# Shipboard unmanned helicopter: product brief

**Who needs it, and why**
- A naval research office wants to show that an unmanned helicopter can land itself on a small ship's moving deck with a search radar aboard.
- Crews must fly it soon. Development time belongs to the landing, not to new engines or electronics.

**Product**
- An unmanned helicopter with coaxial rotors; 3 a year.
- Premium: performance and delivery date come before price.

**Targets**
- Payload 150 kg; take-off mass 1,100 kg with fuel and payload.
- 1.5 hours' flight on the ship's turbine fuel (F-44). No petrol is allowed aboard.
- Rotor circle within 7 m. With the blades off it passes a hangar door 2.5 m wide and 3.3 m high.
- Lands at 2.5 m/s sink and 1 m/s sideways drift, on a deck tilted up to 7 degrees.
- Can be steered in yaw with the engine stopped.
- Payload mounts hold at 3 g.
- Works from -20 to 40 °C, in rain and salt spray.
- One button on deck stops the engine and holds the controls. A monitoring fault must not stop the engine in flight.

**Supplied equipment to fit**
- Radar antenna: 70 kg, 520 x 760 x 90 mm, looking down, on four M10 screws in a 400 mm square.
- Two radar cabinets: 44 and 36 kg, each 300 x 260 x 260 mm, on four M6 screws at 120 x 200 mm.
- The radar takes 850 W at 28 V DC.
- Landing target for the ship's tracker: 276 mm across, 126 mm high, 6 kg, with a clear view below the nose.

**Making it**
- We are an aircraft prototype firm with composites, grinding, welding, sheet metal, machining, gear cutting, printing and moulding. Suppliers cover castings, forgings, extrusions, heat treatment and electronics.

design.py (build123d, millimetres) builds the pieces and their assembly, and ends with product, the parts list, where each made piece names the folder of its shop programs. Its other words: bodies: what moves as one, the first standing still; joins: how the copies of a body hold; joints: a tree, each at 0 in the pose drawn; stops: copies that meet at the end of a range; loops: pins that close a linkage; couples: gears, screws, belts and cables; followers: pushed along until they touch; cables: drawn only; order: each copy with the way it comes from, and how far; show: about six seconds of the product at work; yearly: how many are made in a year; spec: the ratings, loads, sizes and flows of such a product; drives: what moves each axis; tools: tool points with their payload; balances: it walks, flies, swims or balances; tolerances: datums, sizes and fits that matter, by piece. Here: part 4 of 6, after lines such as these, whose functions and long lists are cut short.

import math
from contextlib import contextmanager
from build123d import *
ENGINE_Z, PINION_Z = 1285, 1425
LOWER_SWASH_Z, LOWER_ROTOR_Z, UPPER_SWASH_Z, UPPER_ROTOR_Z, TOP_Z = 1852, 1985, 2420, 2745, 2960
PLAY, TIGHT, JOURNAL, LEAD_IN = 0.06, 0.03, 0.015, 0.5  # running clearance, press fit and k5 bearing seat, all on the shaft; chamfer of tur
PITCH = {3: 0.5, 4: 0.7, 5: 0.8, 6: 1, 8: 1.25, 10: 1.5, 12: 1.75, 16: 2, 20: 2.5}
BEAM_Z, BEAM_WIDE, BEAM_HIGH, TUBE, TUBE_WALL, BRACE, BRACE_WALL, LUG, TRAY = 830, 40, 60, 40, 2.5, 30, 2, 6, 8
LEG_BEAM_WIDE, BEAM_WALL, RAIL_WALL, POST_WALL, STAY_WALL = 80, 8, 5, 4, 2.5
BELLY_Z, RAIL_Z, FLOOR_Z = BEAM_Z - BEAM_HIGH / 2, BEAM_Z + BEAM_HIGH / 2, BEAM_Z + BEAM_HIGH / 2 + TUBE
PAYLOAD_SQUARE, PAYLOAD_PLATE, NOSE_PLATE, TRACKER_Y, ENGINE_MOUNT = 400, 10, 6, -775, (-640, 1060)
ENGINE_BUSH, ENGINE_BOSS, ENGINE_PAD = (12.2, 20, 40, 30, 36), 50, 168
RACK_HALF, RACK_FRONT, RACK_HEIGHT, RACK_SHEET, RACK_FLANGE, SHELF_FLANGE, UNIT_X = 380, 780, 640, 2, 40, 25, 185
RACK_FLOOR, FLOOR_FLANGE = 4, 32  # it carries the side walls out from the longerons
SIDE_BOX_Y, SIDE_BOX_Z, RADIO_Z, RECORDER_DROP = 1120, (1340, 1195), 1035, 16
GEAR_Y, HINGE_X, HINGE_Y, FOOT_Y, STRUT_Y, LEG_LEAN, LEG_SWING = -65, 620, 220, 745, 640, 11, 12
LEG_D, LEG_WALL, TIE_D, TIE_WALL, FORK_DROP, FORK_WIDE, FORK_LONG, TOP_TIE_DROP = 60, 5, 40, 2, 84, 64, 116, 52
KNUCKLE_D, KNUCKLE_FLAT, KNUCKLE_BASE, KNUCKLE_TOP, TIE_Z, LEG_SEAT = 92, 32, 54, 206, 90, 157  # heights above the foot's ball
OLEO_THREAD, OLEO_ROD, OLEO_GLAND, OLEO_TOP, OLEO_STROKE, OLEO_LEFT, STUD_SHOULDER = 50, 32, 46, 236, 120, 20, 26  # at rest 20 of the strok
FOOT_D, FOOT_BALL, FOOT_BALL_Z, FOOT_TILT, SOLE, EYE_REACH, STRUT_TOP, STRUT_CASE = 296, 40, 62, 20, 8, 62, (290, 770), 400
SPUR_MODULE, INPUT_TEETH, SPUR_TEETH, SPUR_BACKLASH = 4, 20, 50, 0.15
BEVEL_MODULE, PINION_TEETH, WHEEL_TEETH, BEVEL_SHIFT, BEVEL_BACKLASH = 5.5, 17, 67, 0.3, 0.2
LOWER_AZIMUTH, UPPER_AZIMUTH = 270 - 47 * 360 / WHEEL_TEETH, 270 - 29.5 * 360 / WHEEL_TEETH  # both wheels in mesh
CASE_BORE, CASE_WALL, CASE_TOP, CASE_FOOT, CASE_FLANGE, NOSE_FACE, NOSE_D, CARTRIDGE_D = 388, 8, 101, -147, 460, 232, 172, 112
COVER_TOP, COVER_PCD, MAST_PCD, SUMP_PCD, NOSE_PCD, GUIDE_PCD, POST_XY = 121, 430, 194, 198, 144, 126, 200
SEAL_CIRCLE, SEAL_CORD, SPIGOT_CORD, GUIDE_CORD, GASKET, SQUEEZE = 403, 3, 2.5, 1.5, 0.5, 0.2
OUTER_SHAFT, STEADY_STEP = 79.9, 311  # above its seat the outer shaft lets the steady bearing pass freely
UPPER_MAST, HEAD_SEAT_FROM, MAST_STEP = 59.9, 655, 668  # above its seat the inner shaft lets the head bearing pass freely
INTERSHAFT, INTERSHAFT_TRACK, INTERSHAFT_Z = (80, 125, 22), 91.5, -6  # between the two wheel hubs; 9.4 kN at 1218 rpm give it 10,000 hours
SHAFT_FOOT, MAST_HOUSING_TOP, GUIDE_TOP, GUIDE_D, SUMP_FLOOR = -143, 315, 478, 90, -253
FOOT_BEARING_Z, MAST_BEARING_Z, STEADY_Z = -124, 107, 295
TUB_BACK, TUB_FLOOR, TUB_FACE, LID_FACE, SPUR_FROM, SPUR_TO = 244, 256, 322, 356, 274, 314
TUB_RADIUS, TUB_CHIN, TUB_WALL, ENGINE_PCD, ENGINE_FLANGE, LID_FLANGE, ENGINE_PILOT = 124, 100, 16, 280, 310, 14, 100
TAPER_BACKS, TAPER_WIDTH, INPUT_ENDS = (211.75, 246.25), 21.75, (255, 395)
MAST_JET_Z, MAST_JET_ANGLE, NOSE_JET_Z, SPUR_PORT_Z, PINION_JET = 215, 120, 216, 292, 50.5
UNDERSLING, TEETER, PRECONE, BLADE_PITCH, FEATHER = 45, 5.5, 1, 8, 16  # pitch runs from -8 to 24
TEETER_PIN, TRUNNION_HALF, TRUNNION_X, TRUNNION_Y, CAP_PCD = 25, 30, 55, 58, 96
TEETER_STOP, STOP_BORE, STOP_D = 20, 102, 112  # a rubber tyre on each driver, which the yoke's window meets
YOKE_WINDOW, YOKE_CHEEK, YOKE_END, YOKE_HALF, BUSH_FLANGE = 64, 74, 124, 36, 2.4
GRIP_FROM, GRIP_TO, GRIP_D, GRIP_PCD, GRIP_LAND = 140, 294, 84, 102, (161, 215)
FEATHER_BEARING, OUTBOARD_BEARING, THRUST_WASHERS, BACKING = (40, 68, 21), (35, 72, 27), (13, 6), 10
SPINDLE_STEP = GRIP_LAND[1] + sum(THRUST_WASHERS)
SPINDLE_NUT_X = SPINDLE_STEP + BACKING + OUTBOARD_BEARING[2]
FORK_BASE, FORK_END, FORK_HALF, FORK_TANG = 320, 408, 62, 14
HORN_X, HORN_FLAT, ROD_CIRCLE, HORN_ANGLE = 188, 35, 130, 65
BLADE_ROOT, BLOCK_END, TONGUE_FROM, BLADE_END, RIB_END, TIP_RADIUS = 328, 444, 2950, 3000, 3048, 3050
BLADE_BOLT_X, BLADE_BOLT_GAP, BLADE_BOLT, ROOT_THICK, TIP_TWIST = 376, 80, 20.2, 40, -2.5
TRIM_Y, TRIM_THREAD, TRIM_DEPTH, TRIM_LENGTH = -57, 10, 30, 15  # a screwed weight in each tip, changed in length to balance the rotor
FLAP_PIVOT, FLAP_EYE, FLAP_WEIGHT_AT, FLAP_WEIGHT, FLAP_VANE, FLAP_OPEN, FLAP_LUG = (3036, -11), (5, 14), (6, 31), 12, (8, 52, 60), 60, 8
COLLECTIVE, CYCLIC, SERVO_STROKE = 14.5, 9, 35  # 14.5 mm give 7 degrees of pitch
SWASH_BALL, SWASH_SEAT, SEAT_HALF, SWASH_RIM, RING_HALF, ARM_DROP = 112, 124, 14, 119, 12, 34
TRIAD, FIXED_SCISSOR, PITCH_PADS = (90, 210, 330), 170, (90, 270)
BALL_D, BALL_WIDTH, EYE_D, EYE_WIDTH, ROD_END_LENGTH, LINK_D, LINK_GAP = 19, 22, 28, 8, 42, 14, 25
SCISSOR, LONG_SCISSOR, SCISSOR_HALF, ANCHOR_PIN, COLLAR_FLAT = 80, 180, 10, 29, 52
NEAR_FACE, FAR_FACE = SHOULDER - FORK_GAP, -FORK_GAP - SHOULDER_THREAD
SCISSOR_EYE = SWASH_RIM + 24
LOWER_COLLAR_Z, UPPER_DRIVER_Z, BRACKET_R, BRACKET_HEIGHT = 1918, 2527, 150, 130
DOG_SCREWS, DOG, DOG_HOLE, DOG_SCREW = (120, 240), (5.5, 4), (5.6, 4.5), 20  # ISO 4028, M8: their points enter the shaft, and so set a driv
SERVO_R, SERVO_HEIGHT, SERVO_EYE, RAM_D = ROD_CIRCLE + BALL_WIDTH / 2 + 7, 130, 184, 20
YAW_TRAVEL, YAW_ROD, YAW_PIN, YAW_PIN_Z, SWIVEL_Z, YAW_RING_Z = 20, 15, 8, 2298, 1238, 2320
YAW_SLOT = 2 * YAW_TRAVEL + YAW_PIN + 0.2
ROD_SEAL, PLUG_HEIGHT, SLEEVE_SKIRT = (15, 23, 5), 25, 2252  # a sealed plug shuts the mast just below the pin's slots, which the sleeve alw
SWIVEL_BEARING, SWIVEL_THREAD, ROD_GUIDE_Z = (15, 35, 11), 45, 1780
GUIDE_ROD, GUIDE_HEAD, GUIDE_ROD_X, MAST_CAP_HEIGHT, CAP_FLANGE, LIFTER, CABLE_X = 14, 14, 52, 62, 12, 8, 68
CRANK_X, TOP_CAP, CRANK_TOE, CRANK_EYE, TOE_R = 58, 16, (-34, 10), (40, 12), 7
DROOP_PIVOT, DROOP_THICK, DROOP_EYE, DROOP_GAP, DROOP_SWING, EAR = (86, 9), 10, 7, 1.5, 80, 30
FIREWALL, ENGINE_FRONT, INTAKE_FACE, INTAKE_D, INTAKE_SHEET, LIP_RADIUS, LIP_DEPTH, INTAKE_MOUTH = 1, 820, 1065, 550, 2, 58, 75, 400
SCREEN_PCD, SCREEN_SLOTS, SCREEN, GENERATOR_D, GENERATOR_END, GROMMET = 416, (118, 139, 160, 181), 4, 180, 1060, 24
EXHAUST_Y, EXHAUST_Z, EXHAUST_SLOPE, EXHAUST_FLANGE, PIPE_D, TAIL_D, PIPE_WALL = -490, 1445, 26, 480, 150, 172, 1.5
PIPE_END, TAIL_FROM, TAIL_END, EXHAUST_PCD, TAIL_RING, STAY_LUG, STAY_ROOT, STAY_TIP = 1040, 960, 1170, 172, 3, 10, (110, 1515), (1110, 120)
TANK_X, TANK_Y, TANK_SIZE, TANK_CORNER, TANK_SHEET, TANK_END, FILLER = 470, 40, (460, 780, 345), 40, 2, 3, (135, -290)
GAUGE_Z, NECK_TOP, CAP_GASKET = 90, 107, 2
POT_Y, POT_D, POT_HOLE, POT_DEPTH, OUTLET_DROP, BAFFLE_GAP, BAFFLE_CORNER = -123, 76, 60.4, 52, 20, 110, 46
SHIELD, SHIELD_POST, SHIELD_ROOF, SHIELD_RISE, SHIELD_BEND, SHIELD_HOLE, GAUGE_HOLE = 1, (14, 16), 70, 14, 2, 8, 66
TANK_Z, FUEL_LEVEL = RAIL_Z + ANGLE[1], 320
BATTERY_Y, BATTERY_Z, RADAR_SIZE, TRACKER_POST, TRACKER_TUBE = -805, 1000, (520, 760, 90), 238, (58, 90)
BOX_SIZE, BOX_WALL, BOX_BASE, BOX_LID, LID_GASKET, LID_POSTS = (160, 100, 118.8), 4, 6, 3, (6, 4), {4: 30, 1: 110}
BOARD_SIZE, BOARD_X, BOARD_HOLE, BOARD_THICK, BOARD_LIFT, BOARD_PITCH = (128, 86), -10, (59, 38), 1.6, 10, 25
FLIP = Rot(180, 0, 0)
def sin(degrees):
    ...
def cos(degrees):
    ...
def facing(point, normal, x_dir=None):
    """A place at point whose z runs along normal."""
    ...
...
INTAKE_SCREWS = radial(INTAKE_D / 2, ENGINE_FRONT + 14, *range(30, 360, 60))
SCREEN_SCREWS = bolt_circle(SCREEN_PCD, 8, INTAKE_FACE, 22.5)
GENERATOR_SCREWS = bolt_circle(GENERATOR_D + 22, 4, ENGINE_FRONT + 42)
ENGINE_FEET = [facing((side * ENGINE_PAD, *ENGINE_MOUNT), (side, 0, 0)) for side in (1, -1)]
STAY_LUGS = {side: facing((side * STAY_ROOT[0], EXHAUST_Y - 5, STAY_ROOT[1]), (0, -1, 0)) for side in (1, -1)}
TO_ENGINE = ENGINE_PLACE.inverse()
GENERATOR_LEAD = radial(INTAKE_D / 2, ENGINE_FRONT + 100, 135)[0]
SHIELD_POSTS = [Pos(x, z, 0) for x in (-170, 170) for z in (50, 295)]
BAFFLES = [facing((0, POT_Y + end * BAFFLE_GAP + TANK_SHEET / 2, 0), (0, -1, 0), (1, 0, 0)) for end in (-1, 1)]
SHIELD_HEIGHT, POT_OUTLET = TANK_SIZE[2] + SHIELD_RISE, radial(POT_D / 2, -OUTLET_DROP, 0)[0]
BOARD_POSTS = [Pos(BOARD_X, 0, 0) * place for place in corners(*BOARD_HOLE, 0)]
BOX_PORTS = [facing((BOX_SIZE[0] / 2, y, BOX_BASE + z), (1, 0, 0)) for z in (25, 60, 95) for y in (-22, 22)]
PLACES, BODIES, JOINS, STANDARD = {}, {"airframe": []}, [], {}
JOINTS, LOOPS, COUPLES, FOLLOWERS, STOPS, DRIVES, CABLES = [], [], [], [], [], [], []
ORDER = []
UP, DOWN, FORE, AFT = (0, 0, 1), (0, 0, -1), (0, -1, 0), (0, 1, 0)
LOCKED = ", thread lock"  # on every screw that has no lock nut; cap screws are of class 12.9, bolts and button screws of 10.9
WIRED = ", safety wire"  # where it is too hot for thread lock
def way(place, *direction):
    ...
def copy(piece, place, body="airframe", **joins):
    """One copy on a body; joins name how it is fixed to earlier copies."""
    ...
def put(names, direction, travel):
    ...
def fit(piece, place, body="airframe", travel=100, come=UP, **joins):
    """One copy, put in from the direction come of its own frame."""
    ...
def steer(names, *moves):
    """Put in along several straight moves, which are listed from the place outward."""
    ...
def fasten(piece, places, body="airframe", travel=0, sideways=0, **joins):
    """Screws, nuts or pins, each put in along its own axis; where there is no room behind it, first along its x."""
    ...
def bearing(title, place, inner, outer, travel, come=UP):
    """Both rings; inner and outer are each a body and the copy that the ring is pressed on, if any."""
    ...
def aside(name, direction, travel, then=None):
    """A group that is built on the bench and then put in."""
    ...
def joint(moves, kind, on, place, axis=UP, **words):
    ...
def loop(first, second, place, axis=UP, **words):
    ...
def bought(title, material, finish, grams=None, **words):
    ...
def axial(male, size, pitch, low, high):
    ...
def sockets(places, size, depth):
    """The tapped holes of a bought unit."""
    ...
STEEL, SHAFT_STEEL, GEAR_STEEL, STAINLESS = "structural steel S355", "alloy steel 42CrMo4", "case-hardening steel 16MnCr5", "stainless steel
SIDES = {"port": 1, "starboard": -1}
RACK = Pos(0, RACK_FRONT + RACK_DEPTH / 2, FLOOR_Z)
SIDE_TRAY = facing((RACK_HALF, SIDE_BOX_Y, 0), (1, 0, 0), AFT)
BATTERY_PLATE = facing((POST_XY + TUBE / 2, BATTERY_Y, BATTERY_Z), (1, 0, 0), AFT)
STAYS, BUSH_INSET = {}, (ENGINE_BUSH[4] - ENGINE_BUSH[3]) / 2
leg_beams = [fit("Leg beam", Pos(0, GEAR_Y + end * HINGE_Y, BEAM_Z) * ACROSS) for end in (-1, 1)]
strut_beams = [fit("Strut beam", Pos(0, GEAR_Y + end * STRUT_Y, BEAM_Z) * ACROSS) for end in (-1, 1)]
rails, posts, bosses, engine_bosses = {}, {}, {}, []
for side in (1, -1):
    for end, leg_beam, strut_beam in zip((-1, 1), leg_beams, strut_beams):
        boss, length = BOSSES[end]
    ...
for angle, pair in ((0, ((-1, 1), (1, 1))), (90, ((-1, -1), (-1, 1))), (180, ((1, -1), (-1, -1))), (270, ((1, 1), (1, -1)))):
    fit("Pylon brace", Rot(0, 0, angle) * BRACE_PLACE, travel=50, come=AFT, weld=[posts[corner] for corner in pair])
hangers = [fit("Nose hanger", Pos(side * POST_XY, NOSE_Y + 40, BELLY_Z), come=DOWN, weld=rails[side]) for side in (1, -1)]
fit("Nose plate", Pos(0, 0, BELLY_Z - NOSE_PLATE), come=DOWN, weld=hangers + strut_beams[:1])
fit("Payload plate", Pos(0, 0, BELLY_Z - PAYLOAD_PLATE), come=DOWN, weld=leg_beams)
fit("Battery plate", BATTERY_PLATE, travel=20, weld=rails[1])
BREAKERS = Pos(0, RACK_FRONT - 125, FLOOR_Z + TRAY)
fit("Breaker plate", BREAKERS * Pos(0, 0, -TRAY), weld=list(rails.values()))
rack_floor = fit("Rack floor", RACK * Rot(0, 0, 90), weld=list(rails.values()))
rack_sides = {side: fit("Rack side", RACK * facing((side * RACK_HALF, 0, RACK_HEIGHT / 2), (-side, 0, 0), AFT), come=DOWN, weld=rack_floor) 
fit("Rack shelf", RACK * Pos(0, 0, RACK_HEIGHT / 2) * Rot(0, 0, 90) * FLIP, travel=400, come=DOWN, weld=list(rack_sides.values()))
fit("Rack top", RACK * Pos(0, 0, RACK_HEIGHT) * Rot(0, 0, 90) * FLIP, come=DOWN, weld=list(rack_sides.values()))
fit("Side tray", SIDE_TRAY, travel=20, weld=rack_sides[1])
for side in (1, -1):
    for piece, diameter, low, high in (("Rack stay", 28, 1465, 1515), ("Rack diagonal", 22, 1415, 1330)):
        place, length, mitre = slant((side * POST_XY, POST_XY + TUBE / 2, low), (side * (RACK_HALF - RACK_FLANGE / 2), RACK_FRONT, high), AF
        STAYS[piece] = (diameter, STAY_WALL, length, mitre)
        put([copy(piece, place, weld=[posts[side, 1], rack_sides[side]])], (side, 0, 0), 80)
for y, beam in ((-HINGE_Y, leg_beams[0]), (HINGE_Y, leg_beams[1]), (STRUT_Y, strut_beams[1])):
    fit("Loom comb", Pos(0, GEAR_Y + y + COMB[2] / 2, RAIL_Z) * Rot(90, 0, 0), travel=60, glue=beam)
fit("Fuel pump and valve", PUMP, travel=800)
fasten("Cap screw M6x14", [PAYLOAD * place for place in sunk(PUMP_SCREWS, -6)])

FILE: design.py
# Landing gear
for title, side in SIDES.items():
    gear = Pos(0, GEAR_Y, 0) * Rot(0, 0, 90 - 90 * side)
    plane, legs, name = gear * Pos(HINGE_X, 0, BEAM_Z) * Rot(0, -LEG_LEAN, 0), f"{title} legs", title.title()
    ends = {"front": -side, "rear": side}
    for end in ends.values():
        for face in (1, -1):
            fit("Hinge bush", plane * facing((0, end * HINGE_Y + face * BOSSES[end * side][1] / 2, 0), (0, face, 0)), travel=20, press=bosses[side, end * side])
    with aside(legs, way(plane, 0, 0, -1), 80):
        tie = fit(f"{name} tie", gear * Pos(FOOT_X, -TIE_LENGTH / 2, FOOT_BALL_Z + TIE_Z) * LENGTHWISE, legs)
        forks = []
        for end in ends.values():
            half = plane * Rot(0, 0, 90 - 90 * end)
            knuckle = fit(f"{name} knuckle", gear * Pos(FOOT_X, end * FOOT_Y, FOOT_BALL_Z) * Rot(0, 0, -90 * end), legs, 40, (-1, 0, 0), weld=tie)
            leg = fit(f"{name} leg", half * LEG_PLACE, legs, 40, weld=knuckle)
            forks.append(fit(f"{name} leg fork", half * Pos(0, HINGE_Y, 0), legs, 40, weld=leg))
            fit(f"{name} eye post", plane * facing((0, end * STRUT_Y, EYE_POST.Z), (-1, 0, 0), UP), legs, 70, weld=leg)
        fit(f"{name} top tie", plane * Pos(0, -TOP_TIE_LENGTH / 2, -TOP_TIE_DROP) * LENGTHWISE, legs, 60, (1, 0, 0), weld=forks)
    joint(legs, "hinge", "airframe", plane * Pos(0, HINGE_Y, 0), FORE, range=[0, LEG_SWING], holds_by="load")
    for which, end in ends.items():
        fasten("Hinge bolt M16x140", [plane * facing((0, end * (HINGE_Y + FORK_LONG / 2), 0), (0, end, 0))], legs)
        fasten("Lock nut M16", [plane * facing((0, end * (HINGE_Y - FORK_LONG / 2), 0), (0, -end, 0))], legs)
        top, eye = gear * Pos(STRUT_TOP[0], end * STRUT_Y, STRUT_TOP[1]), plane * Pos(-EYE_REACH, end * STRUT_Y, EYE_POST.Z)
        line = eye.position - top.position
        strut, case, rod = facing(top.position, line, Vector(AFT).cross(line)), f"{title} {which} strut", f"{title} {which} strut rod"
        pair = [copy("Damper strut", strut, case), copy("Damper strut rod", strut, rod)]
        put(pair, (-side, 0, -0.1), 90)
        for place, half, screw, body in ((top, 26, "Strut bolt M12x70", "airframe"), (eye, 17, "Rod bolt M12x50", legs)):
            fasten(screw, [place * facing((0, end * half, 0), (0, end, 0))], body)
            fasten("Lock nut M12", [place * facing((0, -end * half, 0), (0, -end, 0))], body)
        joint(case, "hinge", "airframe", strut, AFT)
        joint(rod, "slide", case, strut * Pos(0, 0, STRUT_CASE - 25), range=[0, round(STRUT_STROKE, 2)], holds_by=pair)
        loop(rod, legs, eye, AFT)
        ankle, foot = gear * Pos(FOOT_X, end * FOOT_Y, FOOT_BALL_Z), f"{title} {which} foot"
        ground, slider = Pos(ankle.position.X, ankle.position.Y, 0), f"{title} {which} oleo"
        oleo = [copy("Foot oleo", ankle, legs), copy("Foot oleo rod", ankle, slider)]
        put(oleo, DOWN, OLEO_TOP - OLEO_GLAND)
        joint(slider, "slide", legs, ankle * Pos(0, 0, OLEO_GLAND + 20), range=[OLEO_LEFT - OLEO_STROKE, OLEO_LEFT], holds_by=oleo)
        with aside(foot, DOWN, 40):
            pad = fit("Foot", ground, foot)
            fit("Sole", ground, foot, 20, DOWN, glue=pad)
            put([copy("Ball stud", ankle, slider)], UP, 40)  # set with thread lock
            put([copy("Foot cap", ground, foot)], UP, 60)
            fasten("Button screw M6x20", [ground * place for place in FOOT_SCREWS], foot)
        joint(foot, "ball", slider, ankle, range=[-FOOT_TILT, FOOT_TILT], holds_by="load")

# Gearbox
BOX = Pos(0, 0, PINION_Z)
FRONT, ENGINE, MAST_HOUSING = BOX * NOSE, BOX * NOSE * INPUT, BOX * Rot(0, 0, MAST_JET_ANGLE)
INPUT_SHAFT = ENGINE * Rot(0, 0, 180 / INPUT_TEETH)  # a gap faces the spur wheel's tooth
LOWER, UPPER = Rot(0, 0, LOWER_AZIMUTH), Rot(0, 0, UPPER_AZIMUTH)
MAST_PLUG = UPPER * Pos(0, 0, YAW_PIN_Z - YAW_SLOT / 2 - 0.4)
joint("lower rotor", "hinge", "airframe", BOX * Pos(0, 0, STEADY_Z + 8), DOWN)
joint("upper rotor", "hinge", "airframe", BOX * Pos(0, 0, FOOT_BEARING_Z + 12))
joint("pinion", "hinge", "airframe", FRONT * Pos(0, 0, NOSE_FACE))
joint("engine", "hinge", "airframe", ENGINE * Pos(0, 0, TUB_FACE))
COUPLES += [
    {"follows": "pinion", "drive": "lower rotor", "ratio": WHEEL_TEETH / PINION_TEETH, "between": ["Pinion shaft-1", "Bevel wheel-2"]},
    {"follows": "upper rotor", "drive": "pinion", "ratio": PINION_TEETH / WHEEL_TEETH, "between": ["Bevel wheel-1", "Pinion shaft-1"]},
    {"follows": "engine", "drive": "pinion", "ratio": -SPUR_TEETH / INPUT_TEETH, "between": ["Input pinion-1", "Spur wheel-1"]},
]


def parallel_key(size):
    return bought("parallel key DIN 6885 A {} x {} x {}, quenched and tempered".format(*size), SHAFT_STEEL, "steel")


def spigot_ring(piece, mouth, seat, travel=20, cord=SPIGOT_CORD):
    """An O-ring, squeezed into the seat at that mouth; a negative travel puts it on the spigot first."""
    fit(piece, mouth * Pos(0, 0, -0.7 * cord), travel=abs(travel), come=UP if travel > 0 else DOWN, press=seat)


with aside("power pack", UP, 800):  # gearbox and engine are joined on the bench
    housing = fit("Gearbox housing", BOX)
    spigot_ring("Foot O-ring", BOX * Pos(0, 0, CASE_FOOT) * FLIP, housing)
    spigot_ring("Cartridge O-ring", FRONT * Pos(0, 0, NOSE_FACE), housing)
    fit("Oil jet", FRONT * NOSE_JET, travel=20)
    fit("Oil jet", BOX * REAR_JET, travel=20)
    foot_housing = fit("Foot housing", BOX, come=DOWN)
    with aside("inner shaft", UP, 400):
        inner_shaft = fit("Inner shaft", UPPER * BOX, "upper rotor")
        with aside("mast plug", UP, 600):
            plug = fit("Mast plug", MAST_PLUG, "upper rotor", glue=inner_shaft)
            fit("Yaw rod seal", MAST_PLUG * Pos(0, 0, -ROD_SEAL[2]), "upper rotor", 20, press=plug)
        fit("Inner shaft key", UPPER * BOX * HUB_KEY * Pos(0, 0, -7), "upper rotor", 20, press=inner_shaft)
        lower_hub = fit("Lower wheel hub", UPPER * BOX, "upper rotor", 150, DOWN, press=inner_shaft)
        fasten("Cap screw M12x25", [UPPER * BOX * place for place in HUB_SCREWS], "upper rotor")
        fit("Bevel wheel", UPPER * BOX, "upper rotor", 1500)
        fasten("Cap screw M10x30", [UPPER * BOX * place for place in WHEEL_SCREWS], "upper rotor")
        fit("Intershaft bearing inner ring", BOX * Pos(0, 0, INTERSHAFT_Z), "upper rotor", 1420, press=lower_hub)
    bearing("Mast bearing", BOX * Pos(0, 0, FOOT_BEARING_Z), ("upper rotor", lower_hub), ("airframe", None), 70, DOWN)  # the inner rings of both mast bearings go on at 100 C
    fit("Mast ring nut", BOX * Pos(0, 0, FOOT_BEARING_Z) * FLIP, "upper rotor", 50)
    with aside("pinion", FORE, 120):
        cartridge = fit("Pinion cartridge", FRONT)
        pinion = "Pinion shaft-1"
        bearing("Pinion bearing", FRONT * Pos(0, 0, TAPER_BACKS[0]) * FLIP, ("pinion", pinion), ("airframe", cartridge), 40)
        fit("Pinion spacer", FRONT * Pos(0, 0, TAPER_BACKS[0] - 1.75), "pinion", 70)
        bearing("Pinion bearing", FRONT * Pos(0, 0, TAPER_BACKS[1]), ("pinion", pinion), ("airframe", cartridge), 40)
        fit("Pinion shaft", FRONT * Rot(0, 180, 0), "pinion", 150)
        for place in PINION_KEYS:
            fit("Spur wheel key", FRONT * Rot(0, 180, 0) * place * Pos(0, 0, -5.5), "pinion", 20, press=pinion)
    spigot_ring("Cartridge O-ring", FRONT * Pos(0, 0, TUB_BACK) * FLIP, "Spur case-1", -100)
    spur_case = fit("Spur case", FRONT)
    fit("Oil jet", FRONT * SPUR_JET, travel=20)
    fit("Hose nipple", FRONT * SPUR_DRAIN, travel=20)
    fasten("Bonded seal", [FRONT * place for place in NOSE_SCREWS], travel=80)
    fasten("Cap screw M8x40", [FRONT * place for place in sunk(NOSE_SCREWS, -1)])
    fit("Spur wheel", FRONT * Rot(0, 0, 180), "pinion", 70)
    fit("Pinion ring nut", FRONT * Pos(0, 0, SPUR_TO), "pinion", 30)
    with aside("input pinion", FORE, 80):
        input_pinion = fit("Input pinion", INPUT_SHAFT, "engine")
        bearing("Pilot bearing", ENGINE * Pos(0, 0, 255), ("engine", input_pinion), ("airframe", None), 20, DOWN)
        bearing("Input bearing", ENGINE * Pos(0, 0, TUB_FACE), ("engine", input_pinion), ("airframe", None), 80)
    fasten("Dowel 6x20", [FRONT * place for place in sunk(LID_DOWELS, 10)], press=spur_case)
    fit("Spur gasket", FRONT * Pos(0, 0, CASE_FACE))
    spur_cover = fit("Spur cover", FRONT)
    fasten("Cap screw M6x40", [FRONT * place for place in sunk(LID_SCREWS, 7)])
    fit("Input seal", ENGINE * Pos(0, 0, LID_FACE - 4) * FLIP, travel=60, come=DOWN, press=spur_cover)
    for place in PICKUPS:
        fit("Speed pickup", FRONT * place, travel=45)
    fit("Freewheel key", INPUT_SHAFT * INPUT_KEY * Pos(0, 0, -5), "engine", 20, press=input_pinion)
    put([copy("Freewheel outer race", INPUT_SHAFT, "engine", press=input_pinion), copy("Freewheel inner race", INPUT_SHAFT, "engine")], FORE, 50)
    with aside("outer shaft", UP, 1400):
        outer_shaft = fit("Outer shaft", LOWER * BOX, "lower rotor")
        fit("Outer shaft key", LOWER * BOX * MAST_KEY * Pos(0, 0, -7.5), "lower rotor", 20, press=outer_shaft)
        upper_hub = fit("Upper wheel hub", LOWER * BOX * FLIP, "lower rotor", 680, DOWN, press=outer_shaft)
        fit("Intershaft bearing outer ring", BOX * Pos(0, 0, INTERSHAFT_Z), "lower rotor", 30, DOWN, press=upper_hub)  # with retaining compound
        fit("Bevel wheel", LOWER * BOX * FLIP, "lower rotor", 100)
        fasten("Cap screw M10x30", [LOWER * BOX * FLIP * place for place in WHEEL_SCREWS], "lower rotor")
    fit("Cover O-ring", BOX * Pos(0, 0, CASE_TOP - 1.2), travel=1350)
    cover = fit("Gearbox cover", BOX, travel=1350)
    fasten("Cap screw M10x40", [BOX * place for place in COVER_SCREWS])
    bearing("Mast bearing", BOX * Pos(0, 0, MAST_BEARING_Z), ("lower rotor", outer_shaft), ("airframe", None), 1350)
    fit("Mast ring nut", BOX * Pos(0, 0, MAST_BEARING_Z + 24), "lower rotor", 1350)
    spigot_ring("Mast O-ring", BOX * Pos(0, 0, COVER_TOP), cover, 1350)
    mast_housing = fit("Mast housing", MAST_HOUSING, travel=1350)
    fasten("Cap screw M8x25", [BOX * place for place in MAST_SCREWS])
    fit("Oil jet", MAST_HOUSING * MAST_JET, travel=20)
    bearing("Steady bearing", BOX * Pos(0, 0, STEADY_Z), ("lower rotor", outer_shaft), ("airframe", None), 1200)  # pressed home by a sleeve that bears on both rings
    spigot_ring("Guide O-ring", BOX * Pos(0, 0, MAST_HOUSING_TOP), mast_housing, 1200, GUIDE_CORD)
    with aside("swash guide", UP, 1200):
        swash_guide = fit("Swash guide", BOX)
        fit("Mast seal", BOX * Pos(0, 0, MAST_HOUSING_TOP + 6) * FLIP, travel=20, press=swash_guide)
    fasten("Cap screw M6x25", [BOX * place for place in GUIDE_SCREWS])
    fit("Breather", BOX * BREATHER, travel=20)
    with aside("yaw rod", DOWN, 1750):
        yaw_rod = fit("Yaw rod", UPPER, "yaw rod")
        fit("Yaw rod nut", UPPER * Pos(0, 0, SWIVEL_Z + SWIVEL_BEARING[2]), "yaw rod", 30, DOWN)
        bearing("Swivel bearing", Pos(0, 0, SWIVEL_Z), ("yaw rod", None), ("yaw", None), 30, DOWN)
        fit("Yaw rod nut", UPPER * Pos(0, 0, SWIVEL_Z) * FLIP, "yaw rod", 20)
        fit("Swivel cup", Pos(0, 0, SWIVEL_Z), "yaw", 40, DOWN)
        fit("Swivel cap", Pos(0, 0, SWIVEL_Z), "yaw", 1750)  # cap and ram are set with thread lock
        fit("Yaw rod guide", UPPER * Pos(0, 0, ROD_GUIDE_Z), "yaw rod", 1200, glue=yaw_rod)
    spigot_ring("Sump O-ring", BOX * Pos(0, 0, CASE_FOOT - 12) * FLIP, foot_housing, 100)
    sump = fit("Sump", BOX, travel=140, come=DOWN)
    fit("Yaw ram seal", BOX * Pos(0, 0, SUMP_FLOOR), travel=20, come=DOWN, press=sump)
    fasten("Cap screw M8x40", [BOX * place for place in SUMP_SCREWS])
    put([copy("Yaw servo", YAW_SERVO), copy("Yaw servo ram", YAW_SERVO, "yaw")], DOWN, 70)
    fasten("Cap screw M6x16", [BOX * place for place in sunk(YAW_SERVO_SCREWS, -7)])
    fit("Hose nipple", BOX * SUMP_PORTS[0], travel=20)
    fit("Chip plug", BOX * SUMP_PORTS[1], travel=20)
    fit("Firewall", ENGINE * Pos(0, 0, LID_FACE), travel=90)
    with aside("engine", FORE, 100):
        engine, engine_shaft = copy("Turboshaft engine", ENGINE), copy("Turboshaft output shaft", INPUT_SHAFT, "engine")
        put([engine, engine_shaft], UP, 100)
        fit("Freewheel key", INPUT_SHAFT * ENGINE_KEY * Pos(0, 0, -5), "engine", 12, press=engine_shaft)
    fasten("Cap screw M10x30", [ENGINE * place for place in ENGINE_SCREWS])
fasten("Cap screw M16x50", [BOX * place for place in corners(POST_XY, POST_XY, COVER_TOP)])
for foot, boss in zip(ENGINE_FEET, engine_bosses):
    sleeve = copy("Engine bush sleeve", foot)
    put([sleeve, copy("Engine bush", foot * Pos(0, 0, BUSH_INSET), press=boss)], way(foot), 45)
fasten("Bolt M12x60" + LOCKED, sunk(ENGINE_FEET, -ENGINE_BUSH[4]))

# Rotor heads and blades
HEADS = {"lower": LOWER * Pos(0, 0, LOWER_ROTOR_Z), "upper": UPPER * Pos(0, 0, UPPER_ROTOR_Z)}
HANDS = {"lower": -1, "upper": 1}


def blade_frame(level, k):
    return HEADS[level] * CONED[k] * Rot(HANDS[level] * BLADE_PITCH, 0, 0)


def handed(level):
    """Both rotors share their grips, horns, ribs and flaps: the lower one has them upside down."""
    return FLIP if HANDS[level] < 0 else Pos()


def rotor_head(level, driver, **words):
    head, title, rotor, hub = HEADS[level], level.title(), f"{level} rotor", f"{level} teeter"
    pivot = head * Pos(0, 0, UNDERSLING)
    stop = fit("Teeter stop", head * Pos(0, 0, 1 - YOKE_HALF - TEETER_STOP), rotor, 1100, glue=driver)
    with aside(f"{level} hub", UP, 1100):
        yoke = fit("Hub yoke", head, hub)
        for place in radial(TRUNNION_Y + BUSH_FLANGE + 0.1, 0, 90, 270):
            fit("Teeter bush", pivot * place * FLIP, hub, 30, press=yoke)
        trunnion = fit(f"{title} trunnion", pivot, rotor)  # its splines go on with sealing compound
        for k in (0, 1):
            body, axis = f"{level} feather {k + 1}", blade_frame(level, k) * handed(level) * SPAN
            fit("Spindle", axis, hub, 60)
            fit("Abutment ring", axis, hub, 170)
            with aside(f"{level} grip {k + 1}", way(axis), 170):
                grip = fit("Blade grip", axis, body)
                bearing("Feather bearing", axis * Pos(0, 0, GRIP_FROM), (hub, None), (body, grip), 25, DOWN)
                washers = [copy("Thrust bearing housing washer", axis * Pos(0, 0, GRIP_LAND[1]), body, press=grip), copy("Thrust bearing shaft washer", axis * Pos(0, 0, GRIP_LAND[1] + THRUST_WASHERS[0]), hub)]
                put(washers, way(axis), 90)  # packed with grease, between two sealed bearings
            fit("Backing ring", axis * Pos(0, 0, SPINDLE_STEP), hub, 70)
            bearing("Outboard bearing", axis * Pos(0, 0, SPINDLE_STEP + BACKING), (hub, None), (body, None), 60)
            fit("Spindle nut", axis * Pos(0, 0, SPINDLE_NUT_X), hub, 30)  # tight against the step, and locked from its face
            fit("Blade fork", blade_frame(level, k), body, 20, (1, 0, 0))
            fasten("Cap screw M10x30", [axis * place for place in GRIP_SCREWS], body, sideways=40)
            joint(body, "hinge", hub, axis * Pos(0, 0, HORN_X), (0, 0, HANDS[level]), range=[-FEATHER, FEATHER])
        fasten("Set screw M8x12", [head * place * Pos(0, 0, -PLAY / 4) for place in SPINDLE_LOCKS], hub)
    for place in radial(0, 0, 90, 270):
        fit(f"{title} teeter pin", pivot * place, rotor, 80, press=trunnion)
    fasten("Set screw M6x16", [pivot * place for place in sunk(PIN_LOCKS, TRUNNION_HALF - 16 - (TEETER_PIN + TIGHT) / 2)], rotor)
    joint(hub, "hinge", rotor, pivot, AFT, range=[-TEETER, TEETER], holds_by="load", **words)
    STOPS.extend({"joint": hub, "at": end, "between": [yoke, stop]} for end in (-TEETER, TEETER))


def pitch_horn(level, k):
    frame, body = blade_frame(level, k) * handed(level), f"{level} feather {k + 1}"
    fit("Pitch horn", frame, body, 30, AFT)
    fasten("Cap screw M6x22", [frame * SPAN * place for place in sunk(HORN_SCREWS, -12)], body)


def rotor_blade(level, k):
    frame, title, body, hand = blade_frame(level, k), level.title(), f"{level} feather {k + 1}", HANDS[level]
    tip, flap = frame * Rot(hand * TIP_TWIST, 0, 0) * handed(level), f"{level} flap {k + 1}"
    with aside(f"{level} blade {k + 1}", way(frame, 1, 0, 0), 100):
        core = fit(f"{title} foam core", frame, body)
        inserts = [core, fit("Root block", frame, body, 130, (-1, 0, 0)), fit(f"{title} foam filler", frame, body, 300, (0, -hand, 0)), fit("Nose weight", frame * weight_place(hand), body, 2300)]
        blade = fit(f"{title} rotor blade", frame, body, overmould=inserts)  # glass cloth is laid up round the inserts and cured with them in one mould
        fit("Cable tube", frame * SPAN * Pos(0, 0, BLOCK_END), body, 2600, glue=core)
        rib = fit("Tip rib", tip, body, 60, (1, 0, 0), glue=blade)
        fasten("Dowel 4x20", [tip * place for place in sunk(TIP_PINS, 10)], body, press=rib)
        fit("Trim weight", tip * TRIM * Pos(0, 0, TRIM_LENGTH - TRIM_DEPTH), body, 35)
        pivot = tip * Pos(*FLAP_PIVOT, 0)
        with aside(flap, way(tip, 1, 0, 0), 40):
            vane = fit("Tip flap", pivot, flap)
            fit("Flap weight", pivot * Pos(*FLAP_WEIGHT_AT, -FLAP_LUG / 2), flap, 40, press=vane)
            fit("Dowel 4x8", pivot * Pos(*FLAP_EYE, -FLAP_LUG / 2), flap, 40, press=vane)
        fasten("Dowel 5x20", sunk([pivot], 10), body, press=rib)
    tang = ROOT_THICK / 2 + FORK_TANG
    fasten("Blade bolt M20x100", [frame * place for place in sunk(BLADE_BOLTS, -tang)], body)
    fasten("Lock nut M20", [frame * place * FLIP for place in sunk(BLADE_BOLTS, tang)], body)
    joint(flap, "hinge", body, pivot, range=[0, FLAP_OPEN])
    return pivot

# Controls
SERVO = "linear servo actuator 28 V, brushless 300 W motor, ball screw, 3000 N, 60 mm/s, holding brake, two position encoders"
LINKS = {}
FIXED_RING, LOWER_RING = Pos(0, 0, LOWER_SWASH_Z), LOWER * Pos(0, 0, LOWER_SWASH_Z)
MIDDLE_RING, TOP_RING = (rotor * Pos(0, 0, UPPER_SWASH_Z) * Rot(0, 0, turn) * FLIP for rotor, turn in ((LOWER, MIDDLE_TURN), (UPPER, TOP_TURN)))
DECK = Pos(0, 0, PINION_Z + COVER_TOP)


def link_threads(piece, head_pitch=PITCH[8]):
    length = LINKS[piece] - 2 * LINK_GAP
    return axial(False, 8, 1.25, 0, length) if length < 50 else axial(False, 8, 1.25, 0, 21) + axial(False, 8, head_pitch, length - 21, length)


def swashplate(ball_piece, inner_place, outer_place, slider, inner, outer):
    with aside(inner + " plate", UP, 1200):
        ring = fit("Swash inner ring", inner_place, inner)
        fit("Swash seat", inner_place * FLIP, inner, 40, DOWN)
        fit(ball_piece, inner_place, slider, 60)
        fit("Swash seat", inner_place, inner, 40)
        outer_ring = fit("Swash outer ring", outer_place, outer, 50)
        bearing("Swash bearing", inner_place * Pos(0, 0, -1), (inner, ring), (outer, outer_ring), 40)
        fit("Inner clamp ring", inner_place, inner, 30)
        fasten("Cap screw M5x16", [inner_place * place for place in INNER_CLAMP_SCREWS], inner)
        fit("Outer clamp ring", outer_place, outer, 30)
        fasten("Cap screw M5x16", [outer_place * place for place in OUTER_CLAMP_SCREWS], outer)
    joint(outer, "hinge", inner, outer_place * Pos(0, 0, 5.5))


def link(piece, body, low, low_body, high, high_body, screws=("Cap screw M8x40", "Cap screw M8x40"), moving=True, fine=False):
    """A barrel with two rod ends, between two balls whose screws lie along their z."""
    line = high.position - low.position
    LINKS[piece] = round(line.length, 2)
    title, body = body, body if moving else low_body
    outside = Vector(way(low)) - Vector(way(high)) * min(0, Vector(way(low)).dot(Vector(way(high))))
    with aside(title, way(Pos(), *(outside if outside.length > 0.1 else line.cross(Vector(way(low))))), 40):
        fit(piece, facing(low.position, line) * Pos(0, 0, LINK_GAP), body)
        for end, ball, ball_body, outward in (("foot", low, low_body, -line), ("head", high, high_body, line)):
            eye = facing(ball.position, outward, Vector(way(ball)).cross(outward))
            with aside(f"{title} {end}", way(eye), 25):
                kind, nut = ("Fine rod end", "Jam nut M8x1") if fine and end == "head" else ("Rod end", "Jam nut M8")
                put([copy(kind, eye, body), copy(f"{kind} ball", ball, ball_body)], way(eye), 30)
                fit(nut, eye * Pos(0, 0, -LINK_GAP), body, 25, DOWN)
    for screw, ball, ball_body in zip(screws, (low, high), (low_body, high_body)):
        fasten(screw, sunk([ball], -BALL_WIDTH / 2), ball_body)
    if moving:
        joint(body, "ball", low_body, low, tuple((low.inverse() * high).position))
        loop(body, high_body, high, type="ball")


def anchor(place, body, screw="Cap screw M8x20"):
    fit("Scissor anchor", place, body, 20, (1, 0, 0))
    fasten(screw, [place * facing((9 - ANCHOR_PIN, 0, 0), (1, 0, 0))], body)


def swash_driver(piece, place, shaft, body, screw):
    driver = fit(piece, place, body, 1100)
    for seat in radial(shaft / 2 - DOG[1] + DOG_SCREW, 0, *DOG_SCREWS):
        fit("Dog point screw", place * seat, body, 30)
    anchor(place * Pos(COLLAR_FLAT + ANCHOR_PIN, 0, 0), body, screw)
    return driver


def cable_adjuster(face, body):
    """It takes the thrust of a flap cable's sheath, and sets the flap just shut."""
    with aside(f"cable adjuster {len(PLACES.get('Cable adjuster', []))}", way(face), 15):
        fit("Cable adjuster", face * Pos(0, 0, 9), body)
        fit("Jam nut M6", face, body, 15, DOWN)


def pivot_screw(place, body):
    fit("Shoulder screw", place * facing((0, NEAR_FACE, 0), AFT), body, 45)


def scissor(title, piece, length, plane, start, base, end_z, ring):
    """Two links in the x-z plane of plane, from the anchor's pin at start (x, z) to a rod end in the ring."""
    first, second = f"{title} scissor inner", f"{title} scissor outer"
    a, b = Vector(start[0], 0, start[1]), Vector(SCISSOR_EYE, 0, end_z)
    across = Vector((b - a).Z, 0, -(b - a).X).normalized()
    elbow = (a + b) / 2 + across * math.copysign(math.sqrt(length**2 - (b - a).length ** 2 / 4), across.X)
    inner, outer = (plane * facing(p, (q - p).cross(Vector(AFT)), q - p) for p, q in ((a, elbow), (elbow, b)))
    eye, ball = plane * facing(b, (1, 0, 0), DOWN), plane * facing(b, AFT)
    with aside(f"{title} scissor eye", way(eye), 25):
        put([copy("Rod end", eye, ring), copy("Rod end ball", ball, second)], way(eye), 30)
        fit("Jam nut M8", eye * Pos(0, 0, SWASH_RIM - SCISSOR_EYE), ring, 25, DOWN)
    fit(piece, inner, first, 30, (1, 0, 0))
    pivot_screw(inner, base)
    fit(piece, outer, second, 30, way(Pos(), *(outer.inverse() * plane * Pos(*(elbow + Vector(1, 0, 0)))).position))
    pivot_screw(outer, first)
    pivot_screw(outer * Pos(length, 0, 0), second)
    joint(first, "hinge", base, inner, AFT)
    joint(second, "hinge", first, outer, AFT)
    loop(second, ring, ball, type="ball")

for k, base in enumerate(SERVO_BASES, 1):
    servo, ram = copy("Swash servo", DECK * base), copy("Swash servo ram", DECK * base, f"servo {k}")
    put([servo, ram], UP, 30)
    fasten("Cap screw M6x16", [DECK * base * place for place in sunk(SERVO_FEET, -7)])
    joint(f"servo {k}", "slide", "airframe", DECK * base * Pos(0, 0, SERVO_HEIGHT), range=[-SERVO_STROKE, SERVO_STROKE])
    DRIVES.append({"joint": f"servo {k}", "by": [servo, ram], "rated": 3000, "peak": 4500, "speed": 60, "brake": True})
fit("Scissor bracket", DECK * BRACKET, travel=30)
fasten("Cap screw M6x22", [DECK * BRACKET * place for place in sunk(BRACKET_SCREWS, -12)])
FIXED_PIN_Z = PINION_Z + COVER_TOP + BRACKET_HEIGHT - 3 + ANCHOR_PIN
anchor(Rot(0, 0, FIXED_SCISSOR) * Pos(BRACKET_R, 0, FIXED_PIN_Z) * Rot(0, -90, 0), "airframe")

joint("collective", "slide", "airframe", FIXED_RING, range=[-COLLECTIVE, COLLECTIVE])
joint("cyclic", "ball", "collective", FIXED_RING, range=[-CYCLIC, CYCLIC])
swashplate("Lower swash ball", FIXED_RING, LOWER_RING, "collective", "cyclic", "lower turning ring")
LOWER_SCISSOR = LOWER * Rot(0, 0, TURNING_ARMS[5])
rotor_head("lower", swash_driver("Lower driver", LOWER_SCISSOR * Pos(0, 0, LOWER_COLLAR_Z), OUTER_SHAFT, "lower rotor", "Cap screw M8x20"))
MAST_CAP = HEADS["lower"] * Pos(0, 0, UNDERSLING + TRUNNION_HALF)
mast_cap = fit("Mast cap", MAST_CAP, "lower rotor", 900)
fasten("Cap screw M5x30", [MAST_CAP * place for place in bolt_circle(CAP_PCD, 4, 22, 45)], "lower rotor")
bearing("Head bearing", MAST_CAP * Pos(0, 0, 22), ("upper rotor", inner_shaft), ("lower rotor", None), 900)  # pressed home on both rings, with the outer shaft lifted through its end play
fit("Intershaft seal", MAST_CAP * Pos(0, 0, 42) * FLIP, "lower rotor", 900, DOWN, press=mast_cap)
for place in bolt_circle(2 * CABLE_X, 2, MAST_CAP_HEIGHT - CAP_FLANGE, down=True):
    cable_adjuster(MAST_CAP * place, "lower rotor")

# The yaw rod's pin lifts the collar and the lower flaps; its spike presses the cranks of the upper flaps down.
joint("yaw", "slide", "airframe", YAW_SERVO, DOWN, range=[-YAW_TRAVEL, YAW_TRAVEL])
DRIVES.append({"joint": "yaw", "by": ["Yaw servo-1", "Yaw servo ram-1"], "rated": 3000, "peak": 4500, "speed": 60, "brake": True})
joint("yaw rod", "slide", "upper rotor", Pos(0, 0, TOP_CAP_Z), range=[-YAW_TRAVEL, YAW_TRAVEL])
loop("yaw rod", "yaw", Pos(0, 0, SWIVEL_Z + SWIVEL_BEARING[2] / 2))
COLLAR = Pos(0, 0, YAW_RING_Z)
MIDDLE_SCISSOR = LOWER * Rot(0, 0, YAW_ANCHOR)
with aside("yaw collar", UP, 900):
    yaw_sleeve = fit("Yaw sleeve", UPPER * COLLAR, "yaw rod")
    yaw_ring = "Yaw ring-1"
    bearing("Collar bearing", COLLAR * Pos(0, 0, 14), ("yaw rod", yaw_sleeve), ("yaw ring", yaw_ring), 20)  # its shoulders lift the flaps; both fits have retaining compound
    fit("Yaw ring", MIDDLE_SCISSOR * COLLAR, "yaw ring", 40)
    for place in bolt_circle(2 * GUIDE_ROD_X, 2, 0):
        fit("Guide rod", LOWER * COLLAR * place, "yaw ring", 230, DOWN)
    lifter = fit("Flap lifter", MAST_CAP * Pos(0, 0, MAST_CAP_HEIGHT), "flap lifter", 40, DOWN)
    for place in bolt_circle(2 * GUIDE_ROD_X, 2, 0):
        guide_head = fit("Guide head", LOWER * COLLAR * place * Pos(0, 0, GUIDE_SHOULDER), "yaw ring", 20, DOWN)  # rod and head are set with thread lock
    anchor(MIDDLE_SCISSOR * Pos(COLLAR_FLAT + 10 + ANCHOR_PIN, 0, YAW_RING_Z + 14), "yaw ring")
fit("Yaw pin", UPPER * radial(-40, YAW_PIN_Z, 0)[0], "yaw rod", 82, press=yaw_rod)
joint("yaw ring", "slide", "lower rotor", MAST_CAP * Pos(GUIDE_ROD_X, 0, 45), range=[-YAW_TRAVEL, YAW_TRAVEL])
joint("flap lifter", "slide", "lower rotor", MAST_CAP * Pos(GUIDE_ROD_X, 0, MAST_CAP_HEIGHT + LIFTER / 2), range=[0, YAW_TRAVEL])
loop("yaw rod", "yaw ring", COLLAR * Pos(0, 0, 19))
FOLLOWERS.append({"joint": "flap lifter", "between": [lifter, guide_head], "toward": -1})

joint("upper ball", "slide", "upper rotor", TOP_RING, range=[-COLLECTIVE, COLLECTIVE])
joint("upper turning ring", "ball", "upper ball", TOP_RING, range=[-CYCLIC, CYCLIC])
swashplate("Upper swash ball", TOP_RING, MIDDLE_RING, "upper ball", "upper turning ring", "middle ring")
TOP_SCISSOR = UPPER * Rot(0, 0, TOP_TURN - FIXED_SCISSOR)
DROOP_STOPS_OUT = {f"droop stop {k}": DROOP_SWING for k in (1, 2)}
rotor_head("upper", swash_driver("Upper driver", TOP_SCISSOR * Pos(0, 0, UPPER_DRIVER_Z), UPPER_MAST, "upper rotor", "Cap screw M8x25"), after=DROOP_STOPS_OUT)
MAST_TOP = UPPER * Pos(0, 0, TOP_CAP_Z) * Rot(0, 0, 90)
with aside("top cap", UP, 200):
    top_cap = fit("Top cap", MAST_TOP, "upper rotor")
    fit("Yaw rod seal", MAST_TOP * Pos(0, 0, TOP_CAP - ROD_SEAL[2]), "upper rotor", 20, press=top_cap)
    for name, angle in zip(DROOP_STOPS_OUT, (90, 270)):
        place = MAST_TOP * Rot(0, 0, angle) * Pos(DROOP_PIVOT[0], 0, DROOP_PIVOT[1]) * Rot(90, 0, 0)
        droop_stop = fit("Droop stop", place * Pos(0, 0, -DROOP_THICK / 2), name, 40, (1, 0, 0))
        fit("Droop stop pin", place * Pos(0, 0, -EAR / 2), "upper rotor", 35, press=top_cap)
        joint(name, "hinge", "upper rotor", place, range=[0, DROOP_SWING], holds_by="load")
        STOPS.append({"joint": name, "at": 0, "between": [droop_stop, top_cap]})
    for place in bolt_circle(2 * EAR_X, 2, 2, down=True):
        cable_adjuster(MAST_TOP * place, "upper rotor")
fasten("Cap screw M5x25", [MAST_TOP * place for place in bolt_circle(CAP_PCD, 4, TOP_CAP, 45)], "upper rotor")
CRANKS = [UPPER * Rot(0, 0, angle) * Pos(CRANK_X, 0, CRANK_Z) for angle in (90, 270)]
for k, place in enumerate(CRANKS, 1):
    anchor(place * Rot(0, -90, 0), "upper rotor", "Button screw M8x20")
    crank = fit("Yaw crank", place * Rot(90, 0, 0), f"crank {k}", 50, AFT)
    pivot_screw(place, "upper rotor")
    joint(f"crank {k}", "hinge", "upper rotor", place, FORE, range=[0, CRANK_SWING])
    FOLLOWERS.append({"joint": f"crank {k}", "between": [crank, "Spike-1"], "toward": -1})
fit("Yaw rod nut", UPPER * Pos(0, 0, SPIKE_Z - 5), "yaw rod", 30)  # locks the spike where the flaps are rigged
fit("Spike", UPPER * Pos(0, 0, SPIKE_Z), "yaw rod", 30)

scissor("fixed", "Long scissor link", LONG_SCISSOR, Rot(0, 0, FIXED_SCISSOR), (BRACKET_R, FIXED_PIN_Z), "airframe", LOWER_SWASH_Z - ARM_DROP, "cyclic")
scissor("lower", "Scissor link", SCISSOR, LOWER_SCISSOR, (COLLAR_FLAT + ANCHOR_PIN, LOWER_COLLAR_Z), "lower rotor", LOWER_SWASH_Z, "lower turning ring")
scissor("middle", "Scissor link", SCISSOR, MIDDLE_SCISSOR, (COLLAR_FLAT + 10 + ANCHOR_PIN, YAW_RING_Z + 14), "yaw ring", UPPER_SWASH_Z, "middle ring")
scissor("upper", "Scissor link", SCISSOR, TOP_SCISSOR, (COLLAR_FLAT + ANCHOR_PIN, UPPER_DRIVER_Z), "upper rotor", UPPER_SWASH_Z + ARM_DROP, "upper turning ring")
for k, (angle, base) in enumerate(zip(TRIAD, SERVO_BASES), 1):
    link("Servo link", f"servo link {k}", DECK * base * facing((ROD_CIRCLE - SERVO_R, 0, SERVO_EYE), (-1, 0, 0)), f"servo {k}", arm(FIXED_RING, -ARM_DROP, angle), "cyclic", ("Cap screw M8x35", "Cap screw M8x40"))


def transfer_rod(k):
    angle = TRIAD[k] + 60
    link("Transfer rod", f"transfer rod {k + 1}", arm(LOWER_RING, 0, angle), "lower turning ring", arm(MIDDLE_RING, 0, MIDDLE_TURN - angle), "middle ring")


transfer_rod(0)
for level, ring, z, arms in (("lower", LOWER_RING, 0, TURNING_ARMS[:2]), ("upper", TOP_RING, -ARM_DROP, PITCH_PADS)):
    for k, angle in enumerate(arms):
        pitch_horn(level, k)
        link(f"{level.title()} pitch link", f"{level} pitch link {k + 1}", arm(ring, z, angle), f"{level} turning ring", horn_ball(level, k), f"{level} feather {k + 1}", fine=True)
transfer_rod(1)
transfer_rod(2)

# The gearbox hangs on the pylon; the engine is screwed to its spur cover, and its nose rests in two rubber bushes.
TURBINE = "free-turbine turboshaft engine, main motor, 270 kW, 430 N m at 6000 rpm, with governor and speed sensor"
ENGINE_THREADS = sockets([TO_ENGINE * place for place in ENGINE_FEET], 12, 28) + sockets(sunk(INTAKE_SCREWS, INTAKE_SHEET + 0.2), 6, 13) + sockets(sunk(GENERATOR_SCREWS, 12), 8, 18)
ENGINE_THREADS += sockets(sunk(ENGINE_SCREWS, LID_FLANGE + FIREWALL), 10, 16)
ENGINE_THREADS += sockets([TO_ENGINE * lug for lug in STAY_LUGS.values()], 8, 18) + sockets([TO_ENGINE * stub * place for stub in EXHAUSTS.values() for place in sunk(EXHAUST_SCREWS, 6)], 6, 14)
generator = fit("Starter-generator", ENGINE, travel=30)
fasten("Cap screw M8x25", [ENGINE * place for place in GENERATOR_SCREWS])
with aside("intake", FORE, 260):
    drum = fit("Intake drum", ENGINE)
    fit("Intake lip", ENGINE * Pos(0, 0, INTAKE_FACE) * FLIP, travel=20, come=DOWN, weld=drum)
    fit("Grommet", ENGINE * GENERATOR_LEAD, travel=12, snap=drum)
    fit("Intake screen", ENGINE * Pos(0, 0, INTAKE_FACE - INTAKE_SHEET - SCREEN), travel=260, come=DOWN)
    fasten("Button screw M4x6", [ENGINE * place for place in SCREEN_SCREWS])
fasten("Button screw M6x12", [ENGINE * place for place in INTAKE_SCREWS])
fit("Generator band", ENGINE * Pos(0, 0, INTAKE_FACE), travel=20, glue=generator)
fit("Generator cap", ENGINE * Pos(0, 0, GENERATOR_END), travel=30)
DRIVES.append({"joint": "lower rotor", "by": [engine, engine_shaft], "rated": 4000, "peak": 4400, "speed": 3654})  # the upper rotor takes half of it
for title, side in SIDES.items():
    stub = EXHAUSTS[side]
    tip = facing((stub * Pos(STAY_TIP[1], 0, STAY_TIP[0])).position + Vector(0, 5, 0), FORE, (cos(EXHAUST_SLOPE), 0, -side * sin(EXHAUST_SLOPE)))
    with aside(f"{title} exhaust", way(stub), 40):
        pipe = fit("Exhaust pipe", stub * Pos(0, 0, EXHAUST_FLANGE))
        fit("Exhaust flange", stub * Pos(0, 0, EXHAUST_FLANGE), travel=20, come=DOWN, weld=pipe)
        fit("Tail ring", stub * Pos(0, 0, TAIL_FROM + 6), travel=100, weld=pipe)
        fit("Tail steady", stub * Pos(0, 0, PIPE_END - 8), weld=pipe)
    fasten("Bolt M6x16" + WIRED, [stub * place for place in EXHAUST_SCREWS], sideways=25)
    with aside(f"{title} exhaust tail", way(stub), 100):
        tail = fit("Exhaust tail", stub * Pos(0, 0, TAIL_FROM))
        fit("Stay lug", tip, travel=20, come=AFT, weld=tail)
    link("Exhaust stay", f"{title} exhaust stay", STAY_LUGS[side] * Pos(0, 0, BALL_WIDTH / 2), "airframe", tip * Pos(0, 0, STAY_LUG + BALL_WIDTH / 2), "airframe", ("Cap screw M8x35", "Bolt M8x30" + WIRED), False)

# Tanks, one each side of the mast, so that the balance holds at every fuel level
TANKS = {side: Pos(side * TANK_X, TANK_Y, TANK_Z) for side in (1, -1)}
POTS = {side: tank * Pos(0, POT_Y, 0) * Rot(0, 0, 90 + 90 * side) for side, tank in TANKS.items()}
for title, side in SIDES.items():
    tank = TANKS[side]
    ends = [tank * facing((0, end * (TANK_SIZE[1] / 2 - TANK_END - 2), 0), (0, end, 0), (-end, 0, 0)) for end in (-1, 1)]
    front, filler = ends[0] * Pos(0, 0, TANK_END), tank * Pos(side * FILLER[0], FILLER[1], TANK_SIZE[2])
    with aside(f"{title} tank", UP, 60, (side * 560, 0, 0)):
        shell = fit(f"{title.title()} tank shell", tank)
        for place, end in zip(BAFFLES, (FORE, AFT)):
            put([copy("Tank baffle", tank * place, weld=shell)], end, 420)
        plates = [fit(piece, place, travel=20, weld=shell) for piece, place in zip(("Tank front", "Tank back"), ends)]
        for end in (-1, 1):
            angle = facing((side * sum(TANK_BOLT_X) / 2, GEAR_Y + end * (HINGE_Y + LEG_BEAM_WIDE / 2 + 4), TANK_Z), (end, 0, 0), (0, -end, 0))
            fit("Tank angle", angle, travel=20, come=AFT, weld=shell)
        fit("Tank boss", front * Pos(0, GAUGE_Z, 0), travel=20, weld=plates[0])
        for place in SHIELD_POSTS:
            fit("Shield post", front * place, travel=20, weld=plates[0])
        fit("Filler neck", filler, travel=20, weld=shell)
        fit("Tank pot", POTS[side], travel=20, come=DOWN, weld=shell)
        fit("Hose nipple", POTS[side] * POT_OUTLET, travel=20)
        fit("Drain valve", POTS[side] * Pos(0, 0, -POT_DEPTH) * FLIP, travel=20)
        fit("Fuel gauge", front * Pos(0, GAUGE_Z, 12), travel=20)
        shield = front * Pos(0, 0, SHIELD_POST[1] + SHIELD)
        fit("Heat shield", shield * Rot(0, 180, 0), travel=90, come=DOWN)
        fasten("Button screw M6x10", [shield * place for place in SHIELD_POSTS])
    for end in (-1, 1):
        beam = [Pos(side * x, GEAR_Y + end * HINGE_Y, BEAM_Z) for x in TANK_BOLT_X]
        fasten("Bolt M8x100", [place * facing((0, end * (LEG_BEAM_WIDE / 2 + 4), 0), (0, end, 0)) for place in beam])
        fasten("Lock nut M8", [place * facing((0, -end * LEG_BEAM_WIDE / 2, 0), (0, -end, 0)) for place in beam])
    ORDER.append({"put": [copy("Fuel", tank, rests=shell)], "in_place": "poured"})
    seat = filler * Pos(0, 0, NECK_TOP + CAP_GASKET * (1 - SQUEEZE))
    with aside(f"{title} filler cap", UP, 30):
        cap = fit("Filler cap", seat)
        fit("Filler gasket", seat * FLIP, travel=25, glue=cap)
        fit("Vent pipe", seat * Pos(0, 0, 4) * Rot(0, 0, 90 + 90 * side), travel=40, glue=cap)

# Equipment
UNIT_THREADS = sockets([place * FLIP for place in UNIT_SCREWS], 6, 14)
BOXES = {"drive": DECK * DRIVE_BOX, "monitor": SIDE_TRAY * Pos(0, SIDE_BOX_Z[0], TRAY), "power": SIDE_TRAY * Pos(0, SIDE_BOX_Z[1], TRAY)}
UNITS = {piece: RACK * Pos(side * UNIT_X, 0, z) for piece, side, z in (
    ("Radar transmitter", -1, RACK_FLOOR), ("Radar processor", 1, RACK_FLOOR), ("Inertial unit", -1, RACK_HEIGHT / 2), ("Flight computer", 1, RACK_HEIGHT / 2))}


def lid_height(boards):
    """The lid is screwed down on the standoffs, which leave its gasket squeezed by 30 to 35%."""
    return BOX_BASE + BOARD_LIFT + boards * BOARD_THICK + (boards - 1) * BOARD_PITCH + LID_POSTS[boards]


def standoff(length):
    return bought(f"male-female hexagon standoff M3 x {length} + 6, brass", "brass", "nickel", threads=axial(True, 3, 0.5, -6, 0) + axial(False, 3, 0.5, length - 7, length))


def enclosure(title, board, count):
    place, top = BOXES[title], lid_height(count)
    with aside(f"{title} box", way(place), 30):
        base = fit("Box base", place)
        fit("Box wall", place, travel=20, weld=base)
        for port in BOX_PORTS:
            fit("Connector", place * port, travel=15)
        put([copy("Short standoff", place * post * Pos(0, 0, BOX_BASE)) for post in BOARD_POSTS], way(place), 130)
        for k in range(count):
            z = BOX_BASE + BOARD_LIFT + k * (BOARD_PITCH + BOARD_THICK)
            fit(board, place * Pos(BOARD_X, 0, z), travel=130)
            piece = "Stack standoff" if k < count - 1 else "Lid standoff" if count > 1 else "Long standoff"
            put([copy(piece, place * post * Pos(0, 0, z + BOARD_THICK)) for post in BOARD_POSTS], way(place), 130)
        with aside(f"{title} box lid", way(place), 60):
            lid = fit("Power box lid" if title == "power" else "Box lid", place * Pos(0, 0, top))
            fit("Lid gasket", place * Pos(0, 0, top) * FLIP, travel=20, glue=lid)
            if title == "power":
                fit("Emergency stop button", place * Pos(0, 0, top + BOX_LID), travel=50)
                fit("Stop button nut", place * Pos(0, 0, top) * FLIP, travel=50)
        fasten("Button screw M3x8", [place * post for post in sunk(BOARD_POSTS, -top - BOX_LID)])
    fasten("Cap screw M6x16" if title == "drive" else "Cap screw M6x12", [place * foot for foot in sunk(BOX_FEET, -BOX_BASE)], travel=150)


steer([copy("Breaker unit", BREAKERS)], (0, 0, 20), (600, 0, 0))
fasten("Cap screw M6x12", [BREAKERS * place for place in sunk(BREAKER_SCREWS, -6)], travel=150)
enclosure("drive", "Servo drive board", 4)
enclosure("monitor", "Monitor board", 1)
enclosure("power", "Power board", 1)
RADIO = SIDE_TRAY * Pos(0, RADIO_Z, TRAY)
fit("Data link radio", RADIO, travel=20)
fasten("Cap screw M6x12", [RADIO * place for place in sunk(RADIO_SCREWS, -6)])
RECORDER = RACK * Pos(0, -SHELF_WIDTH / 2, RACK_HEIGHT - RECORDER_DROP)
steer([copy("Flight recorder", RECORDER)], (0, -10, 0), (0, 0, 200))
fasten("Cap screw M6x12", [RECORDER * place * facing((0, RACK_SHEET, 0), AFT) for place in RECORDER_SCREWS])
for piece, (y, x) in zip(("Data link antenna", "Satellite antenna"), AERIAL_HOLES):
    fit(piece, RACK * Pos(x, y, RACK_HEIGHT), travel=20)
    fasten("Cap screw M8x12", [RACK * Pos(x, y, RACK_HEIGHT - RACK_SHEET) * FLIP], travel=70)
for piece, place in reversed(UNITS.items()):
    sheet, lift = (RACK_FLOOR, FLOOR_FLANGE - RACK_FLOOR + 1) if "Radar" in piece else (RACK_SHEET, 2)
    steer([copy(piece, place)], (0, 0, lift), (0, 320, 0))
    fasten(f"Cap screw M6x{sheet + 10}", [place * screw * Pos(0, 0, -sheet) * FLIP for screw in UNIT_SCREWS], travel=70)
BATTERY = BATTERY_PLATE * Pos(0, 0, 6)
fit("Battery", BATTERY, travel=40)
fasten("Cap screw M8x20", [BATTERY_PLATE * place * FLIP for place in BATTERY_SCREWS])
TRACKER = Pos(0, TRACKER_Y, BELLY_Z - NOSE_PLATE - TRACKER_POST)
fit("Tracker post", TRACKER, come=DOWN)
fasten("Cap screw M6x16", [TRACKER * place for place in sunk(TRACKER_SCREWS, -TRACKER_POST - NOSE_PLATE)])
fit("Tracker head", TRACKER, come=DOWN)
